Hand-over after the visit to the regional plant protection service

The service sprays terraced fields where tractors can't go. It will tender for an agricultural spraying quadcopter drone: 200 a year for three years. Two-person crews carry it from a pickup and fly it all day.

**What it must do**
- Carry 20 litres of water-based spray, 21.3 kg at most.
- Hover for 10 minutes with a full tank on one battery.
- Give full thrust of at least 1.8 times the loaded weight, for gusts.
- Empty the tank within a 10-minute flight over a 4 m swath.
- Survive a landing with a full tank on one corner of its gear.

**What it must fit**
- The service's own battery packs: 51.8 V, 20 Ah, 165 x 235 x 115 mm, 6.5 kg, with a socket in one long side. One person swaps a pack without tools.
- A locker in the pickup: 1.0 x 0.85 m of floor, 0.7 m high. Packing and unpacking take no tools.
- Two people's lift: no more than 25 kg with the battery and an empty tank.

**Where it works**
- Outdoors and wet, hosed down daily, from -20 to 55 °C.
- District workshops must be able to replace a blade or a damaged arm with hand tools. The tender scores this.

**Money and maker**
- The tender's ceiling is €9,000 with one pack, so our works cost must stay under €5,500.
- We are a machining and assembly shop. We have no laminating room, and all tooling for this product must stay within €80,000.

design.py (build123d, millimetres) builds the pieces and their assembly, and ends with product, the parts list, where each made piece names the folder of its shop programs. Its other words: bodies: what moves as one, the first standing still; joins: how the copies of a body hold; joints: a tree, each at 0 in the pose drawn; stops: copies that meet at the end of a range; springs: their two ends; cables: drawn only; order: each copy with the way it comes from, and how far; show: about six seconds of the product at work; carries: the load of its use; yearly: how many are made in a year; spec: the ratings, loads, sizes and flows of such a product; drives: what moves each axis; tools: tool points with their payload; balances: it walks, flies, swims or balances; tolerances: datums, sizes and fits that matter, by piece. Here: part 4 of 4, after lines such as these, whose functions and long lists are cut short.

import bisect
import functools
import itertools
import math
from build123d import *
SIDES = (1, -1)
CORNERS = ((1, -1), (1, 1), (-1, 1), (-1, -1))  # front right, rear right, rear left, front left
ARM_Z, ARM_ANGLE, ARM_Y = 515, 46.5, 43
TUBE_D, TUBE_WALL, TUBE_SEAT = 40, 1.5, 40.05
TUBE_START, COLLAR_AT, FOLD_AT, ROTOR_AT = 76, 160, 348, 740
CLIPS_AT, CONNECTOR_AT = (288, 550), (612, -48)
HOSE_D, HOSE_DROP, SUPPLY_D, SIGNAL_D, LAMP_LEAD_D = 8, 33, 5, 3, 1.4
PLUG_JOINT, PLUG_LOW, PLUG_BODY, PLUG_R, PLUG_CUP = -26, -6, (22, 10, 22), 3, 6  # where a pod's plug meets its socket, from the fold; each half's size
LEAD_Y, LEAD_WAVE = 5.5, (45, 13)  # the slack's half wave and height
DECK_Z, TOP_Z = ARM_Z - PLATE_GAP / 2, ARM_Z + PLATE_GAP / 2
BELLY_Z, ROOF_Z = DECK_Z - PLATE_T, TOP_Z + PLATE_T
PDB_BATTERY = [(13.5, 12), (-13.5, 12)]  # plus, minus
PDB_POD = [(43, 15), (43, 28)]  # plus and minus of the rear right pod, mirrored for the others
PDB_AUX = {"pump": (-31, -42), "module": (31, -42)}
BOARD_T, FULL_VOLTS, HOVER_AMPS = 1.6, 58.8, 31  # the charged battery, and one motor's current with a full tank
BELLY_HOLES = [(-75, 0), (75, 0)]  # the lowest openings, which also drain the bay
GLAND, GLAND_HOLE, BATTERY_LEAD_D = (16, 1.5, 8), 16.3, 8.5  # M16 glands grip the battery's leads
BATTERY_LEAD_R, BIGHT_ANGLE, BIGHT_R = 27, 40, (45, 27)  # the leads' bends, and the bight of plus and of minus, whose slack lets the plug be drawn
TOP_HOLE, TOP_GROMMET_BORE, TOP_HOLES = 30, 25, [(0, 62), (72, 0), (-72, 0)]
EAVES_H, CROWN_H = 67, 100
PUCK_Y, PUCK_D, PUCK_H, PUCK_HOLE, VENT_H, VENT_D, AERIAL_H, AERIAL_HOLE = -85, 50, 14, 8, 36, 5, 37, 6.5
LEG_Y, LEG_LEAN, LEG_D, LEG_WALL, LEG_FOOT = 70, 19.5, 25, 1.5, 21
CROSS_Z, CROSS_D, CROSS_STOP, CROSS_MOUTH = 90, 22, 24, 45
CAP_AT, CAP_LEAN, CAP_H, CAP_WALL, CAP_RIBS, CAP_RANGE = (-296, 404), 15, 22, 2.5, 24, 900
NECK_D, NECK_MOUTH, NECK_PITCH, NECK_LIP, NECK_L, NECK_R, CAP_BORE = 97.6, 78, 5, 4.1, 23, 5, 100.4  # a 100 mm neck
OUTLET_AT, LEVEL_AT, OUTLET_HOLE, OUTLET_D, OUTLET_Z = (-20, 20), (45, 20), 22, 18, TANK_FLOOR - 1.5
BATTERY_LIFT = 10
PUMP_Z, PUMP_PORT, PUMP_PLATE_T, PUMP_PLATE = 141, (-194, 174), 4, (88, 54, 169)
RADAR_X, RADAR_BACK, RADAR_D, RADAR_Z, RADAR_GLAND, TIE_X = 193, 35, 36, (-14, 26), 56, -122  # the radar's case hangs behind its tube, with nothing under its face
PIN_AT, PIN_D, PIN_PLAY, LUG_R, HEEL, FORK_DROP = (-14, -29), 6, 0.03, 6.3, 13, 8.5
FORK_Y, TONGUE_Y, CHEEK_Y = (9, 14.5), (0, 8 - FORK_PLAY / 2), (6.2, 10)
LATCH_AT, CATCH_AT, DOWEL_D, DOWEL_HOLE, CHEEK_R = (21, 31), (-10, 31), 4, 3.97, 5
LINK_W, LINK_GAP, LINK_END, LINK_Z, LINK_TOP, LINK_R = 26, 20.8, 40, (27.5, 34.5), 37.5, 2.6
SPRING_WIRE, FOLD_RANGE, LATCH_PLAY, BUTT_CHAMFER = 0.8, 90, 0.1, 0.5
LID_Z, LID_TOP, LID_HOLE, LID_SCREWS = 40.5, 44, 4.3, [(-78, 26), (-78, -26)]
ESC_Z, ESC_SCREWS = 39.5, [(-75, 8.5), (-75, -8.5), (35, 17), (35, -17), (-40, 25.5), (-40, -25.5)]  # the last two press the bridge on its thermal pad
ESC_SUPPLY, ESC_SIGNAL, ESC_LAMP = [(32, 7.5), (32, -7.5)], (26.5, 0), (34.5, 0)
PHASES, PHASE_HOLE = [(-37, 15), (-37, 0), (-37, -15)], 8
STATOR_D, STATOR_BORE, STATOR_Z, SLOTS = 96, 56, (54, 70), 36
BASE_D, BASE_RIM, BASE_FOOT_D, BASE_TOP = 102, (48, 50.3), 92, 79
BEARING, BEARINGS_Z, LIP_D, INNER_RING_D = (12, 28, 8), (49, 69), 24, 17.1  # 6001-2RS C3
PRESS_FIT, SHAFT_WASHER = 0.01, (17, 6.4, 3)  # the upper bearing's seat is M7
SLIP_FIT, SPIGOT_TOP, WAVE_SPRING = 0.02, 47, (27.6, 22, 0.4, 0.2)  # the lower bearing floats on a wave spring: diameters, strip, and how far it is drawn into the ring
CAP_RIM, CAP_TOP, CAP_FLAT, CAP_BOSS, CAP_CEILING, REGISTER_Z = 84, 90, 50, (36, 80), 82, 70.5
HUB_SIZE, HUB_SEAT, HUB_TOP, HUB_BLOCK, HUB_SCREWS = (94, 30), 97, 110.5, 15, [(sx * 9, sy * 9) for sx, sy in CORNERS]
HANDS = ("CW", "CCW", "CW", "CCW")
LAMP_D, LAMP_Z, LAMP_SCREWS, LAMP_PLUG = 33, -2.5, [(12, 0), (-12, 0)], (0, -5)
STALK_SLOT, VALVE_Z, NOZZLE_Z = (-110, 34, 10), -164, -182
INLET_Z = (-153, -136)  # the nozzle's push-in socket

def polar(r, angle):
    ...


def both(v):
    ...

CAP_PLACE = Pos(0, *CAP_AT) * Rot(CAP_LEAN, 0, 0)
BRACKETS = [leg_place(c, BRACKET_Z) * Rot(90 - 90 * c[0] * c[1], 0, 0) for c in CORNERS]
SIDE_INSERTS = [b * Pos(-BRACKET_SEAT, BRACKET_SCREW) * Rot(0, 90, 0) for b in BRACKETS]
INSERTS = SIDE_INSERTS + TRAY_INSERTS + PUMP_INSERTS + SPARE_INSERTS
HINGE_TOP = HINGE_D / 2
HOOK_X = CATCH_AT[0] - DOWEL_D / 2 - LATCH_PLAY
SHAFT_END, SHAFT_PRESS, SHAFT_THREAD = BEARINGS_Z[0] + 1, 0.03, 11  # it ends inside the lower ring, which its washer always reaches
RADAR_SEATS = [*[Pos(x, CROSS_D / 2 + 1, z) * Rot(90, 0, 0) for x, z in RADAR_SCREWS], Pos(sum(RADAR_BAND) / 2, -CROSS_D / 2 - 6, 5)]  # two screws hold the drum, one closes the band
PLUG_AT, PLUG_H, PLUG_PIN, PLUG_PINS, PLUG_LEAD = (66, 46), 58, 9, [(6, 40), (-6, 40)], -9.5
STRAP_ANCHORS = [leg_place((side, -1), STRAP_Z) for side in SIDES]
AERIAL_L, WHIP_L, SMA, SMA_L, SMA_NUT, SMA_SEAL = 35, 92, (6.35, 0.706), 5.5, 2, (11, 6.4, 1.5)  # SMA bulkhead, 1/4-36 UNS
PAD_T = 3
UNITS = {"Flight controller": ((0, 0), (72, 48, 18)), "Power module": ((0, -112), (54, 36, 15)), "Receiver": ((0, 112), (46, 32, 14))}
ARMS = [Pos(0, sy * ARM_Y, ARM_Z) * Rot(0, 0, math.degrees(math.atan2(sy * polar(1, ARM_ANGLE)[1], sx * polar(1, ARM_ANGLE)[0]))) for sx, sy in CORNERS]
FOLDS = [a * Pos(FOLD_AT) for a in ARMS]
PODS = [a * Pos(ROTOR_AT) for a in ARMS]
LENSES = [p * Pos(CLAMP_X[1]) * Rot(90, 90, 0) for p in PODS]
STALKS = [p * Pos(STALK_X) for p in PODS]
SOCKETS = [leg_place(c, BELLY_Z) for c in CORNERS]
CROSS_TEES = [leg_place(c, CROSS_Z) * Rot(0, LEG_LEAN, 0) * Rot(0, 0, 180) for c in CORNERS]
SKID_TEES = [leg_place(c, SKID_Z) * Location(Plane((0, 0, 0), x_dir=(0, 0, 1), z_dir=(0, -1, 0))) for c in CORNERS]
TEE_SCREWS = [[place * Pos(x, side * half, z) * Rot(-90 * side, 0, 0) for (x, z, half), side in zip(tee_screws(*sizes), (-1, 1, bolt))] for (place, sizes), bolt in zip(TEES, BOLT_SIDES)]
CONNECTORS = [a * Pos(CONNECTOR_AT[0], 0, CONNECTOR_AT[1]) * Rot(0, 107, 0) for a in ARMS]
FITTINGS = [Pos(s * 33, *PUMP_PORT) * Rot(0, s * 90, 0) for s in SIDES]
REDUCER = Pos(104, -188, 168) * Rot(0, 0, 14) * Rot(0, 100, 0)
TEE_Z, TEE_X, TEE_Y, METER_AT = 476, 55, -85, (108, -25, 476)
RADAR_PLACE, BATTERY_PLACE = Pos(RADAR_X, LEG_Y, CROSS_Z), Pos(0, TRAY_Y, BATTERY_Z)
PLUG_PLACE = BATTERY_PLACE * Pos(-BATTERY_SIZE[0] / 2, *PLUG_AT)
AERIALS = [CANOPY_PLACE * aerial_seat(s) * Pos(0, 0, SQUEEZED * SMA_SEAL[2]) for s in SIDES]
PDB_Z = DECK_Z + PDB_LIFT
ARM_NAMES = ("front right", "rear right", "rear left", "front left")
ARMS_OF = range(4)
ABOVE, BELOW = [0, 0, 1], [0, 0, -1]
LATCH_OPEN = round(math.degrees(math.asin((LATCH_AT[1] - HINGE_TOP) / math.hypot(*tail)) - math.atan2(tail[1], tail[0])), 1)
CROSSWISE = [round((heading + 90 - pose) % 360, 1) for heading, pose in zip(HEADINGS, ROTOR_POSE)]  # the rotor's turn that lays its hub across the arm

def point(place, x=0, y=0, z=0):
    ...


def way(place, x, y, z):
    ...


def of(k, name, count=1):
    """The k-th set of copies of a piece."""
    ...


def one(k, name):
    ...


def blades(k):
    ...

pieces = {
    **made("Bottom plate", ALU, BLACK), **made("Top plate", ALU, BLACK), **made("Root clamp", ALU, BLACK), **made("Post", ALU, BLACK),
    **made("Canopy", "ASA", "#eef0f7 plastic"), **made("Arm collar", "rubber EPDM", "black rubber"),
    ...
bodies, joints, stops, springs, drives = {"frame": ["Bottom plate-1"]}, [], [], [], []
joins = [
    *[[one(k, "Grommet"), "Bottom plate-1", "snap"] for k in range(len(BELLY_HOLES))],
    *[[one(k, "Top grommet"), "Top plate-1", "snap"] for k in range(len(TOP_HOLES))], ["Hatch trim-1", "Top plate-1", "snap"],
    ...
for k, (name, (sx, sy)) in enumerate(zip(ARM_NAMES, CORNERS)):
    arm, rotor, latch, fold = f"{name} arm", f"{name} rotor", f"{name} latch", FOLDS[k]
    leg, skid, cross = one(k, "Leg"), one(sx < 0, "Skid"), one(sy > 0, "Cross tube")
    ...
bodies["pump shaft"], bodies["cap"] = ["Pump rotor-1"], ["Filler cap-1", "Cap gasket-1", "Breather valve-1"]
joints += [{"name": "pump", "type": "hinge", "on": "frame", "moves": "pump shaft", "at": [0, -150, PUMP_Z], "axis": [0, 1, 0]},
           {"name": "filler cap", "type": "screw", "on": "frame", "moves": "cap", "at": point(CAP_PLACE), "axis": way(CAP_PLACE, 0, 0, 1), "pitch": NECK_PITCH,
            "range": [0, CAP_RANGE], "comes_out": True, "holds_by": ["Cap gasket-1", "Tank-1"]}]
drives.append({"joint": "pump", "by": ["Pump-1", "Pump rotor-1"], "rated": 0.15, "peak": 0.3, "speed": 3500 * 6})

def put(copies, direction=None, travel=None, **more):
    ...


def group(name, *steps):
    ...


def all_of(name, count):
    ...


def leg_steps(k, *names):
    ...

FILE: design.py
def arm_steps(k):
    name, pod, screws = ARM_NAMES[k], PODS[k], of(k, "Hinge pinch screw", 8)
    out, left, right = way(pod, 1, 0, 0), way(pod, 0, 1, 0), way(pod, 0, -1, 0)
    rings = list(zip(of(k, "Bearing outer ring", 2), of(k, "Bearing inner ring", 2)))
    washers, rivets, dogs = of(k, "Blade washer", 4), of(k, "Tube rivet", 2), of(k, "Pod dog screw", 4)
    return [
        group(f"{name} socket", put(one(k, "Pod socket")), put(one(k, "Arm bung"), out, 15)), put(f"@{name} socket", out, 50),
        put(one(k, "Arm collar"), out, 200), put(one(k, "Inner hinge"), out, 60), put(rivets[0], BELOW, 12), put(screws[:4], ABOVE, 20), put(one(k, "Catch pin"), left, 30),
        group(f"{name} rotor", put(one(k, "Rotor cap")), put(one(k, "Rotor shaft"), ABOVE, 50), put(one(k, "Magnet ring"), BELOW, 35)),
        group(f"{name} lid", put(one(k, "Controller lid")), put(of(k, "Phase seal", 3), BELOW, 10), put(one(k, "Thermal pad"), BELOW, 10), put(one(k, "Lid seal"), BELOW, 10)),
        # The upper bearing is pressed by its outer ring; a sleeve through the open bore backs its inner ring while the shaft goes in. The lower one is pressed by its inner ring.
        group(f"{name} pod", put(one(k, "Motor base")), put(one(k, "Stator"), ABOVE, 35), put(list(rings[1]), BELOW, 40), put(f"@{name} rotor", ABOVE, 40),
              put(one(k, "Bearing spacer"), BELOW, 30), put(list(rings[0]), BELOW, 20), put(one(k, "Shaft washer"), BELOW, 10), put(one(k, "Shaft screw"), BELOW, 20), put(one(k, "Wave spring"), BELOW, 10),
              # Lid and board go over the phase leads, which are soldered on the board's open face; the housing then goes over the supply leads, and its window is potted.
              put(f"@{name} lid", BELOW, 15), put(one(k, "Controller board"), BELOW, 10), put(of(k, "Board screw", len(ESC_SCREWS)), BELOW, 15),
              put(one(k, "Controller housing"), BELOW, 25), put(of(k, "Lid screw", 2), ABOVE, 20), put(one(k, "Lead potting"), in_place="poured"),
              put(one(k, "Pod clamp"), BELOW, 10), put(of(k, "Motor screw", 4), BELOW, 40)),
        group(f"{name} arm", put(one(k, "Outer hinge")), put(of(k, "Lead bush", 2)[1], way(pod, -1, 0, 0), 30), put(one(k, "Outer tube"), out, 60), put(rivets[1], BELOW, 12), put(screws[4:], ABOVE, 20),
              put(f"@{name} pod", out, 120), put(dogs[:2], right, 15), put(dogs[2:], left, 15), put(of(k, "Pod pinch screw", 3), right, 25)),
        put(one(k, "Pod plug"), out, 40), put(f"@{name} arm", out, 30), put(of(k, "Friction washer", 2), BELOW, 25),
        put(one(k, "Hinge spring washer"), left, 10), put(one(k, "Hinge pin"), left, 45), put(one(k, "Hinge washer"), right, 15), put(one(k, "Hinge nut"), right, 15),
        group(f"{name} latch", put(one(k, "Latch link")), put(one(k, "Latch"), ABOVE, 20), put(one(k, "Link pin"), left, 30)),
        put(one(k, "Latch spring"), ABOVE, 20), put(f"@{name} latch", ABOVE, 20), put(one(k, "Latch pin"), left, 30),
        group(f"{name} lamp", put(one(k, "Lamp lens")), put(one(k, "Lamp board"), way(pod, -1, 0, 0), 20), put(of(k, "Lamp screw", 2), way(pod, -1, 0, 0), 20)),
        put(f"@{name} lamp", out, 25), put(of(k, "Lens screw", 2)[0], right, 15), put(of(k, "Lens screw", 2)[1], left, 15),
        put(one(k, "Stalk mount"), BELOW, 10), put(of(k, "Stalk sleeve", 2), BELOW, 70), put(of(k, "Stalk screw", 2), BELOW, 70), put(one(k, "Stalk tube"), BELOW, 40),
        group(f"{name} nozzle", put(one(k, "Nozzle body")), put(one(k, "Band clamp"), ABOVE, 20), put(one(k, "Nozzle tip"), BELOW, 10), put(one(k, "Nozzle cap"), BELOW, 30)),
        put(f"@{name} nozzle", BELOW, 20), put(of(k, "Hose clip", 2), in_place="tied"),
        put([one(k, "Hose connector"), *of(k, "Connector collet", 2)], right, 30),
        put(one(k, "Propeller hub"), ABOVE, 10), put(of(k, "Blade bush", 2), ABOVE, 15), put(washers[::2], ABOVE, 15), put(blades(k), ABOVE, 40),
        put(of(k, "Blade ring", 2), ABOVE, 10), put(washers[1::2], ABOVE, 10),
        put(one(k, "Hub plate"), ABOVE, 10), put(of(k, "Hub screw", 4), ABOVE, 40), put(of(k, "Blade bolt", 2), ABOVE, 30)]


def tee_steps(k, place, shells):
    """The two shells close on their tubes, and three screws draw them together."""
    return [*[put(shell, way(place, 0, side, 0), 25) for shell, side in zip(shells, (-1, 1))],
            *[put(copy, way(seat, 0, 0, 1), 45) for copy, seat in zip([*of(k, "Tee screw", 2), one(k, "Tee bolt")], TEE_SCREWS[k])], put(one(k, "Tee nut"), way(TEE_SCREWS[k][2], 0, 0, -1), 15)]


roots, CAP_UP = all_of("Root clamp", 16), way(CAP_PLACE, 0, 0, 1)
order = [
    put("Bottom plate-1"), put(all_of("Canopy nut", 4), BELOW, 10), put(all_of("Grommet", len(BELLY_HOLES)), ABOVE, 10),
    put(all_of("Lead gland", 2), BELOW, 15), put(all_of("Gland nut", 2), ABOVE, 15), put(all_of("Leg socket", 4), BELOW, 10), put(all_of("Socket screw", 16), ABOVE, 20),
    put(all_of("Post", 8), ABOVE, 10), put(all_of("Post screw", 16)[::2], BELOW, 20), put(all_of("Standoff", 4), ABOVE, 10), put(all_of("Standoff screw", 8)[::2], BELOW, 15),
    put("Distribution board-1", ABOVE, 50), put(all_of("Standoff screw", 8)[1::2], ABOVE, 50),
    put(roots[::2], ABOVE, 50), put(all_of("Root pin", 4), ABOVE, 30),
    *[step for k, name in enumerate(ARM_NAMES) for step in (
        group(f"{name} tube", put(one(k, "Inner tube")), put(of(k, "Lead bush", 2)[0], way(ARMS[k], -1, 0, 0), 10)), put(f"@{name} tube", ABOVE, 50))],
    put(roots[1::2], ABOVE, 30), put("Top plate-1", ABOVE, 10), put("Hatch trim-1", ABOVE, 10),
    put(all_of("Root bolt", 16), ABOVE, 70), put(all_of("Lock nut", 16), BELOW, 15), put(all_of("Post screw", 16)[1::2], ABOVE, 20),
    put(all_of("Top grommet", len(TOP_HOLES)), ABOVE, 10), put(all_of("Damping pad", 3), ABOVE, 10), put([f"{unit}-1" for unit in UNITS], ABOVE, 10),
    group("canopy", put("Canopy-1"), put("Satellite puck-1", ABOVE, 15),
          *[step for k, hand in enumerate(("Right", "Left")) for step in (
              put(one(k, "Antenna seal"), way(AERIALS[k], 0, 0, 1), 10), put([one(k, "Antenna base"), f"{hand} antenna whip-1"], way(AERIALS[k], 0, 0, 1), 15),
              put(one(k, "Antenna nut"), way(AERIALS[k], 0, 0, -1), 15))]),
    *leg_steps(2, ("Leg", 55)), put("Lead clip-1", way(SOCKETS[2], 0, 0, -1), 390), *leg_steps(2, ("Tank bracket", 290)), 
    *leg_steps(3, ("Leg", 55)), put("Strap anchor-2", way(SOCKETS[3], 0, 0, -1), 380), *leg_steps(3, ("Tank bracket", 290)),
    group("tank", put("Tank-1"), *[put(one(k, "Tank insert"), way(p, 0, 0, 1), 15) for k, p in enumerate(INSERTS)],
          put(all_of("Tank grommet", 2), BELOW, 10), put(["Outlet strainer-1", "Level switch-1"], BELOW, 45), put("Battery tray-1", ABOVE, 60), put(all_of("Tray screw", 4), ABOVE, 60), put(all_of("Tray pad", 2), ABOVE, 60),
          put("Pump plate-1", [0, -1, 0], 30), put(all_of("Pump plate screw", 2), [0, -1, 0], 30), put(["Pump-1", "Pump rotor-1"], [0, -1, 0], 70), put(all_of("Pump screw", 2), [0, -1, 0], 50),
          *[put([one(k, "Pump fitting"), one(k, "Pump fitting collet")], [s, 0, 0], 15) for k, s in enumerate(SIDES)]),
    put("@tank", [1, 0, 0], 450),
    *[put(one(k, "Tank bracket"), way(SIDE_INSERTS[k], 0, 0, 1), 15) for k in (0, 1)], *[put(one(k, "Tank screw"), way(SIDE_INSERTS[k], 0, 0, 1), 40) for k in ARMS_OF],
    put("Strap anchor-1", way(SOCKETS[0], 1, 0, 0), 40), *leg_steps(0, ("Leg", 480)), *leg_steps(1, ("Leg", 480)),
    *[put(one(k, "Anchor pinch screw"), way(place, 0, -1, 0), 20) for k, place in enumerate(STRAP_ANCHORS)],
    *[put(of(k, "Socket pinch screw", 2), path=[[0, -25 * sx, 0], [150 * sx, 0, 0]]) for k, (sx, sy) in enumerate(CORNERS)],
    *[put(of(k, "Bracket pinch screw", 2), way(BRACKETS[k], 0, -1, 0), 20) for k in ARMS_OF],
    put("Cross tube-1", BELOW, 80), group("rear cross tube", put("Cross tube-2"), put("Terrain radar-1", [1, 0, 0], 100),
                                              *[put(one(k, "Radar screw"), way(seat, 0, 0, 1), 12) for k, seat in enumerate(RADAR_SEATS)]), put("@rear cross tube", [0, 1, 0], 260),
    *[step for k in ARMS_OF for step in tee_steps(k, CROSS_TEES[k], [one(k, "Cross tee left"), one(k, "Cross tee right")])],
    put(all_of("Skid", 2), BELOW, 30), *[step for k in ARMS_OF for step in tee_steps(4 + k, SKID_TEES[k], of(k, "Skid tee", 2))],
    *[put(one(k, "Skid sleeve"), [0, sy, 0], 130) for k, (sx, sy) in enumerate(CORNERS)],
    put("Cable tie-1", in_place="tied"), put(all_of("Hose tee", 3), path=[[0, 0, -15], [0, -300, 0]]), put("Flow meter-1", [1, 0, 0], 120), put(all_of("Hose saddle", 4), in_place="tied"),
    put("Hose reducer-1", [0, -1, 0], 30),
    *[step for k in ARMS_OF for step in arm_steps(k)],
    put("@canopy", ABOVE, 130), put(all_of("Canopy washer", 4), ABOVE, 100), put(all_of("Canopy screw", 4), ABOVE, 100),
    group("cap", put("Filler cap-1"), put("Cap gasket-1", way(CAP_PLACE, 0, 0, -1), 25), put("Breather valve-1", CAP_UP, 15)), put("@cap", CAP_UP, 20, lead=NECK_PITCH, at=point(CAP_PLACE)),
    put(["Battery-1", "Battery sleeve-1", *all_of("Battery corner", 4)], path=[[0, 0, BATTERY_LIFT], [0, 400, 0]]), put(["Battery plug-1", *all_of("Plug contact", 2)], path=[[-13, 0, 0], [0, -44, 0], [-200, 0, 0]]),
    put("Battery strap-1", in_place="tied"),
]


def cable(d, finish, *stations):
    """Each station: the body, a place, a point in it, and the way in which the cable runs there."""
    return {"d": d, "finish": finish, "through": [[body, point(place, *p), way(place, *heading)] for body, place, p, heading in stations]}


def on_frame(*stations):
    return [("frame", Pos(), p, heading) for p, heading in stations]


def across(start, to, radius, then):
    """A lead that rises from start, runs level between two quarter circles, and goes up (then 1) or down (-1) at the place to."""
    level = (Vector(*to, start[2]) - Vector(start)).normalized()
    end, arc = Vector(*to, start[2] + radius * (1 + then)), [polar(1, angle) for angle in (0, 45, 90)]
    stations = [(Vector(start) + level * radius * (1 - c) + Vector(0, 0, radius * s), level * s + Vector(0, 0, c)) for c, s in arc]
    stations += [(end - level * radius * (1 - c) - Vector(0, 0, then * radius * s), level * s + Vector(0, 0, then * c)) for c, s in arc[::-1]]
    return [(tuple(p), tuple(heading)) for p, heading in stations]


def bight(start, to, radius, swing):
    """A lead that rises from start, swings rearward and round in a level bow of radius swing, and goes up at the place to."""
    c, s = polar(1, BIGHT_ANGLE)
    x = to[0] - swing
    y = start[1] + (x - swing * s - start[0]) * s / c - swing * c
    bow = [((x + swing * u, y + swing * v, start[2] + radius), (v, -u, 0)) for u, v in (polar(1, (90 + BIGHT_ANGLE) * k / 3) for k in (3, 2, 1, 0))]
    return [*across(start, (start[0] + c, start[1] + s), radius, 1)[:3], *bow, *across((to[0], y, start[2]), to, radius, 1)[3:]]


def through_arm(k, d, finish, y, z, start, end):
    """One lead to the pod's socket, and one from its plug. That one lies in waves along the outer tube, which give the 45 mm that the fold takes."""
    arm, out, (step, high), length = f"{ARM_NAMES[k]} arm", (1, 0, 0), LEAD_WAVE, PLUG_BODY[2]
    inner = [(PLUG_JOINT - length - 15, PLUG_LOW), (PLUG_JOINT - length + PLUG_CUP, PLUG_LOW)]
    tail = [(PLUG_JOINT + length - PLUG_CUP, PLUG_LOW), (PLUG_JOINT + length, PLUG_LOW)]
    outer = [(8, PLUG_LOW)] + [(8 + step * n, high if n % 2 else -high) for n in range(1, 8)]
    along = lambda body, points: [(body, FOLDS[k], (x, y, h), out) for x, h in points]
    return [cable(d, finish, *start, ("frame", ARMS[k], (TUBE_START - 2, y, z), out), ("frame", ARMS[k], (TUBE_START + 10, y, z), out), *along("frame", inner)),
            cable(d, finish, *along("frame", tail), *along(arm, outer), (arm, PODS[k], (4, y, -4), out), *end)]


# Supply rails
# - 51.8 V (58.8 V full), from the battery through its anti-spark plug and two 6 AWG leads to the distribution board: up to 125 A in hover, 400 A peak.
# - 51.8 V to each controller board by two 10 AWG leads through the arm and its pod plug: up to 31 A in hover, 101 A peak. The board drives its motor by three phase leads.
# - 12 V 0.3 A and 3.3 V 0.1 A are made on each controller board, for its gate driver, its processor and the lamp board (two-core lamp lead).
# - 51.8 V 1.2 A, fused on the distribution board, to the pump's own controller, whose throttle lead runs beside it from the flight controller.
# - 5 V 3 A from the power module (fused tap on the distribution board) to the flight controller, which feeds receiver, satellite puck, radar, level switch and flow meter.
# - Throttle and data run from the flight controller to each controller board by one signal lead. The motors have no brake or encoder.
# - The pilot stops the motors by radio; the battery plug is the hard isolator.
RED, DARK, HOSE = "red rubber", "black rubber", "#dcdad0 plastic"
PDB_TOP, ESC_FACE, SOCKET_Z = PDB_Z + BOARD_T, ESC_Z - BOARD_T, ROOF_Z + PAD_T + 7.5
cables = [
    *[cable(BATTERY_LEAD_D, colour, *on_frame(*bight(point(PLUG_PLACE, PLUG_LEAD, y, PLUG_H), (x, by), BATTERY_LEAD_R, swing), ((x, by, PDB_Z), (0, 0, 1))))
      for colour, (x, by), (y, z), swing in zip((RED, DARK), PDB_BATTERY, PLUG_PINS, BIGHT_R)],
    *[cable(d, DARK, *on_frame(*start, ((-75, dy, 500), (0, 0, -1)), ((-75, dy, 482), (0, 0, -1)), ((-128, 8 + dy, 432), (-0.6, 0, -1)), ((-196, 10 + dy, 255), (-0.1, 0, -1)), ((-182, dy - 10, 135), (0.3, -0.3, -1)),
                               ((TIE_X, dy + 8 - LEG_Y, CROSS_Z + 16), (1, -0.4, 0)), ((-60, dy - 110, 122), (1, -0.7, 0.4)), ((-22, dy - 136, PUMP_Z), (1, 0, 0))))
      for d, dy, start in ((6, -1.6, across((*PDB_AUX["pump"], PDB_TOP + 6), (-75, -1.6), 21, -1)),
                           (2.5, 3.2, [((-26, 20, SOCKET_Z), (0, 1, 0)), ((-38, 36, SOCKET_Z + 2), (-1, 0, 0.1)), ((-66, 16, 558), (-0.6, -1, 0)), ((-75, 3.2, 536), (0, 0, -1))]))],
    cable(3, RED, *on_frame(((*PDB_AUX["module"], PDB_TOP + 6), (0, 0, 1)), ((22, -54, TOP_Z), (-0.5, -0.7, 1)), ((0, -86, SOCKET_Z), (0, -1, 0)), ((0, -98, SOCKET_Z), (0, -1, 0)))),
    cable(3, DARK, *on_frame(((-17, -98, SOCKET_Z), (0, 1, 0)), ((-17, -20, SOCKET_Z), (0, 1, 0)))),
    cable(3, DARK, *on_frame(((0, 100, SOCKET_Z), (0, -1, 0)), ((0, 20, SOCKET_Z), (0, -1, 0)))),
    # The canopy's three leads lie in loops above the top plate: it lifts clear before they are unplugged.
    cable(3, DARK, *on_frame(((0, PUCK_Y, DECK_Z + CROWN_H - 8), (0, 0, -1)), ((-25, PUCK_Y, 568), (-1, 0, 0)), ((-45, -108, 567), (0, -1, 0)), ((0, -135, 566), (1, 0, 0)), ((45, -100, 564), (0, 1, 0)), ((17, -34, SOCKET_Z), (0, 1, 0)), ((17, -20, SOCKET_Z), (0, 1, 0)))),
    *[cable(2, DARK, *on_frame(((s * 12, 100, SOCKET_Z), (0, -1, 0)), ((s * 40, 78, 553), (s, 0, 0)), ((s * 105, 45, 553), (0, -1, 0)), ((s * 100, -55, 556), (0, -1, 0)),
                               ((s * 78, -75, 556), (-s, 0, 0)), ((s * 58, -50, 556), (0, 1, 0)), ((s * 100, -2, 553), (s, 0.2, 0)), ((s * 118, 0, 538), (0, 0, -1))),
            ("frame", seat, (0, 0, -SMA_L), (0, 0, 1))) for s, seat in zip(SIDES, AERIALS)],
    *[cable(2.5, DARK, *on_frame(*start, ((75 + dx, dy, 478), (0, 0, 1)), ((75 + dx, dy, 540), (0, 0, 1)), ((62, side * 22, 558), (-0.7, side, 0)), ((x + 14, side * 40, SOCKET_Z + 2), (-1, 0, -0.1)), ((x, side * 26, SOCKET_Z), (0, -side, 0)), ((x, side * 20, SOCKET_Z), (0, -side, 0))))
      for dx, dy, side, x, start in (
          (0, 2.8, 1, 26, [(point(RADAR_PLACE, 0, RADAR_BACK, RADAR_GLAND), (0, 0, 1)), ((176, 88, 192), (-0.2, -1, 0.8)), ((188, 44, 224), (0.4, -0.7, 1)), ((194, 30, 262), (-0.3, 0, 1)), ((122, 14, 440), (-0.8, -0.1, 1))]),
          (-2.5, -1.4, 1, 21, [((*LEVEL_AT, OUTLET_Z - 10), (0, 0, -1)), ((75, 20, 98), (1, 0, 0)), ((196, 20, 200), (0.2, 0, 1)), ((192, 20, 262), (-0.3, 0, 1)), ((120, 6, 438), (-0.8, -0.1, 1))]),
          (2.5, -1.4, -1, 26, [((METER_AT[0], METER_AT[1] + 13, METER_AT[2]), (0, 1, 0)), ((98, 0, 470), (-1, 0, -0.6)), ((86, -1, 467), (-1, 0, 0.2))]))],
    cable(12, HOSE, *on_frame(((OUTLET_AT[0] - 14, OUTLET_AT[1], OUTLET_Z - 12), (-1, 0, 0)), ((-80, 14, 109), (-1, -0.3, 0.1)), ((-172, -100, 150), (-0.15, -1, 0.3)), ((-135, -176, 173), (1, -0.5, 0.1))),
          ("frame", FITTINGS[1], (0, 0, 30), (0, 0, -1)), ("frame", FITTINGS[1], (0, 0, 8), (0, 0, -1))),
    cable(12, HOSE, ("frame", FITTINGS[0], (0, 0, 8), (0, 0, 1)), ("frame", FITTINGS[0], (0, 0, 27), (0, 0, 1)), ("frame", REDUCER, (0, 0, -21), (0, 0, 1)), ("frame", REDUCER, (0, 0, -2), (0, 0, 1))),
    cable(HOSE_D, HOSE, ("frame", REDUCER, (0, 0, 2), (0, 0, 1)), ("frame", REDUCER, (0, 0, 23), (0, 0, 1)),
          *on_frame(((178, -140, 136), (0.7, 1, -0.2)), ((200, -100, 165), (0.1, 0.7, 1)), ((200, -36, 245), (-0.1, 0.3, 1)), ((168, -25, 390), (-0.2, 0, 1)),
                    ((METER_AT[0] + 22, *METER_AT[1:]), (-1, 0, 0)), ((METER_AT[0] - 22, *METER_AT[1:]), (-1, 0, 0)), ((36, METER_AT[1], 468), (-1, 0, 0)), ((0, TEE_Y + 22, TEE_Z), (0, -1, 0)), ((0, TEE_Y + 6, TEE_Z), (0, -1, 0)))),
    *[cable(HOSE_D, HOSE, *on_frame(((s * 6, TEE_Y, TEE_Z), (s, 0, 0)), ((s * (TEE_X - 6), TEE_Y, TEE_Z), (s, 0, 0)))) for s in SIDES],
]
for k, (sx, sy) in enumerate(CORNERS):
    arm, pod, out, up, side = f"{ARM_NAMES[k]} arm", PODS[k], (1, 0, 0), (0, 0, 1), -sx * sy
    for colour, (px, py), (ex, ey) in zip((RED, DARK), PDB_POD, ESC_SUPPLY):
        cables += through_arm(k, SUPPLY_D, colour, math.copysign(LEAD_Y, ey), 2, on_frame(((sx * px, sy * py, PDB_TOP), up), ((sx * (px - 2), sy * (py + 22), PDB_TOP + 21), (sx * -0.1, sy, 0))),
                              [(arm, pod, (ex, ey, 22), up), (arm, pod, (ex, ey, ESC_FACE), up)])
    cables += through_arm(k, SIGNAL_D, DARK, 0, 8, on_frame(((sx * 7, sy * 20, SOCKET_Z), (0, sy, 0)), ((sx * 7, sy * 44, SOCKET_Z), (0, sy, 0)), ((sx * 7, sy * 60, TOP_Z), (0, sy * 0.3, -1)),
                                                     ((sx * 24, sy * 76, 521), (sx, sy * 0.7, -0.1))),
                          [(arm, pod, (*ESC_SIGNAL, 18), up), (arm, pod, (*ESC_SIGNAL, ESC_FACE - 4), up)])
    cables += [cable(LAMP_LEAD_D, colour, (arm, pod, (ESC_LAMP[0], y, ESC_FACE - 4), (0, 0, -1)), (arm, pod, (ESC_LAMP[0], y, 22), (0, 0, -1)), (arm, pod, (25, y, 3), (-0.2, 0, -1)), (arm, LENSES[k], (y, LAMP_PLUG[1], LAMP_Z - BOARD_T - 6), up))
               for colour, y in zip((RED, DARK), both(1))]
    cables += [cable(4, DARK, (arm, pod, (x, y, ESC_Z), up), (arm, pod, (x, y, STATOR_Z[0] - 2.5), up)) for x, y in PHASES]
    start = [((sx * TEE_X, TEE_Y + sy * 6, TEE_Z), (0, sy, 0)), ((sx * TEE_X, TEE_Y + sy * 22, TEE_Z), (0, sy, 0))] + [((sx * TEE_X, -TEE_Y + 22, TEE_Z), (0, 1, 0))] * (sy > 0)
    cables.append(cable(HOSE_D, HOSE, *on_frame(*start), ("frame", ARMS[k], (180, 0, TEE_Z - ARM_Z), out), ("frame", ARMS[k], (CLIPS_AT[0], 0, -HOSE_DROP), (1, 0.15 * side, -0.1)),
                        ("frame", FOLDS[k], (-22, 17 * side, -41), (1, 0.4 * side, -0.2)), (arm, FOLDS[k], (70, 16 * side, -40), (1, -0.15 * side, 0)), (arm, ARMS[k], (CLIPS_AT[1], 0, -HOSE_DROP), (1, 0, -0.05)), (arm, CONNECTORS[k], (0, 0, -21), up), (arm, CONNECTORS[k], (0, 0, 21), up),
                        (arm, STALKS[k], (-40, 0, -78), (1, 0, -0.75)), (arm, STALKS[k], (-8, 0, STALK_SLOT[0] - 2), (0.6, 0, -1)), *[(arm, STALKS[k], (0, 0, z), (0, 0, -1)) for z in INLET_Z[::-1]]))

spin = lambda turns: {f"{name} rotor": CROSSWISE[k] + (360 if HANDS[k] == "CCW" else -360) * turns for k, name in enumerate(ARM_NAMES)}
every = lambda part, angle: {f"{name} {part}": angle for name in ARM_NAMES}

product = {
    "name": "Agricultural spraying quadcopter drone, 20 L, with folding arms",
    "yearly": 200,
    "pieces": pieces, "bodies": bodies, "joins": joins, "joints": joints, "stops": stops, "springs": springs, "drives": drives, "cables": cables, "order": order,
    "balances": True,
    "tolerances": {
        "Rotor shaft": {"general": "ISO 2768-mK", "features": [
            {"at": [BEARING[0] / 2, 0, BEARINGS_Z[0] + 4], "size": [0, 0.012]},  # k6, without its least 0.001
            {"at": [(BEARING[0] + SHAFT_PRESS) / 2, 0, CAP_RIM], "size": [-0.002, 0.009]}]},  # s6
        "Motor base": {"general": "ISO 2768-mK", "datums": [[BASE_FOOT_D / 2 - 1, 0, LID_TOP]], "features": [
            {"at": [0, 0, BEARINGS_Z[1] + 4], "d": BEARING[1] - PRESS_FIT, "size": [-0.011, 0.01]},  # M7
            {"at": [0, 0, BEARINGS_Z[0] + 4], "d": BEARING[1] + SLIP_FIT, "size": [-0.013, 0.008]},  # G7
            {"at": [LIP_D / 2 + 1, 0, BEARINGS_Z[1] + BEARING[2]], "place": 0.1}]},
        "Bearing spacer": {"general": "ISO 2768-mK", "datums": [[BEARING[0] / 2 + 1, 0, 0]], "features": [{"at": [BEARING[0] / 2 + 1, 0, BEARINGS_Z[1] - BEARINGS_Z[0] - BEARING[2]], "place": 0.05}]},
        "Inner tube": {"general": "ISO 2768-mK", "features": [{"at": [0, TUBE_D / 2, 100], "size": "h9"}]},
        **{name: {"general": "ISO 2768-mK", "datums": [[0, 0, HINGE_TOP - 1], [PIN_AT[0], -flank, PIN_AT[1] - PIN_D]], "features": [
            *({"at": [x, y, z], "d": d, "position": 0.05} for (x, z), y, d in ((dowel, sum(CHEEK_Y) / 2, DOWEL_HOLE), (PIN_AT, sum(lugs) / 2, PIN_D))),
            {"at": [PIN_AT[0], flank, PIN_AT[1] - PIN_D], "place": 0.02}]}  # from one friction face to the other
           for name, dowel, lugs, flank in (("Inner hinge", CATCH_AT, FORK_Y, FORK_Y[0]), ("Outer hinge", LATCH_AT, TONGUE_Y, TONGUE_Y[1]))},
        "Latch link": {"general": "ISO 2768-mK", "datums": [[LATCH_AT[0], LINK_W / 2, LATCH_AT[1] + 3], [LATCH_AT[0], (LINK_W + LINK_GAP) / 4, LATCH_AT[1]]],
                       "features": [{"at": [HOOK_X, (LINK_W + LINK_GAP) / 4, CATCH_AT[1] - 2], "place": 0.04}]},
        "Rotor cap": {"general": "ISO 2768-mK", "features": [{"at": [0, 0, CAP_RIM], "d": BEARING[0], "size": "H7"}]}},
    "tools": [{"on": "Tank-1", "at": [0, 0, 240], "payload_kg": 21.3}],
    "carries": [{"on": ["Tank-1"], "newtons": 210}],
    "show": [{"move": {**spin(4), "pump": 3600}, "seconds": 3, "steady": True},
             {"move": {**every("blade 1", 90), **every("blade 2", -90), **every("latch", LATCH_OPEN)}, "seconds": 1},
             {"move": {**every("fold", FOLD_RANGE), "filler cap": CAP_RANGE}, "seconds": 1.5}, {"move": {**every("fold", 0), "filler cap": 0}, "seconds": 1.2},
             {"move": {**every("blade 1", 0), **every("blade 2", 0), **every("latch", 0)}, "seconds": 0.8}],
    "spec": {"grams": 22700, "volts": 51.8, "watts": 5900, "run_hours": 0.17, "use": "outdoor, wet", "celsius": [-20, 55], "rpm": 2600,
             "flows": [{"of": "water", "bar": 0, "in": point(CAP_PLACE, z=-15), "out": [OUTLET_AT[0] - 8, OUTLET_AT[1], OUTLET_Z - 12], "bore": 5}],
             "loads": [{"on": "Propeller hub-1", "newtons": 225, "way": ABOVE, "at": point(PODS[0], z=HUB_TOP)}]},
}
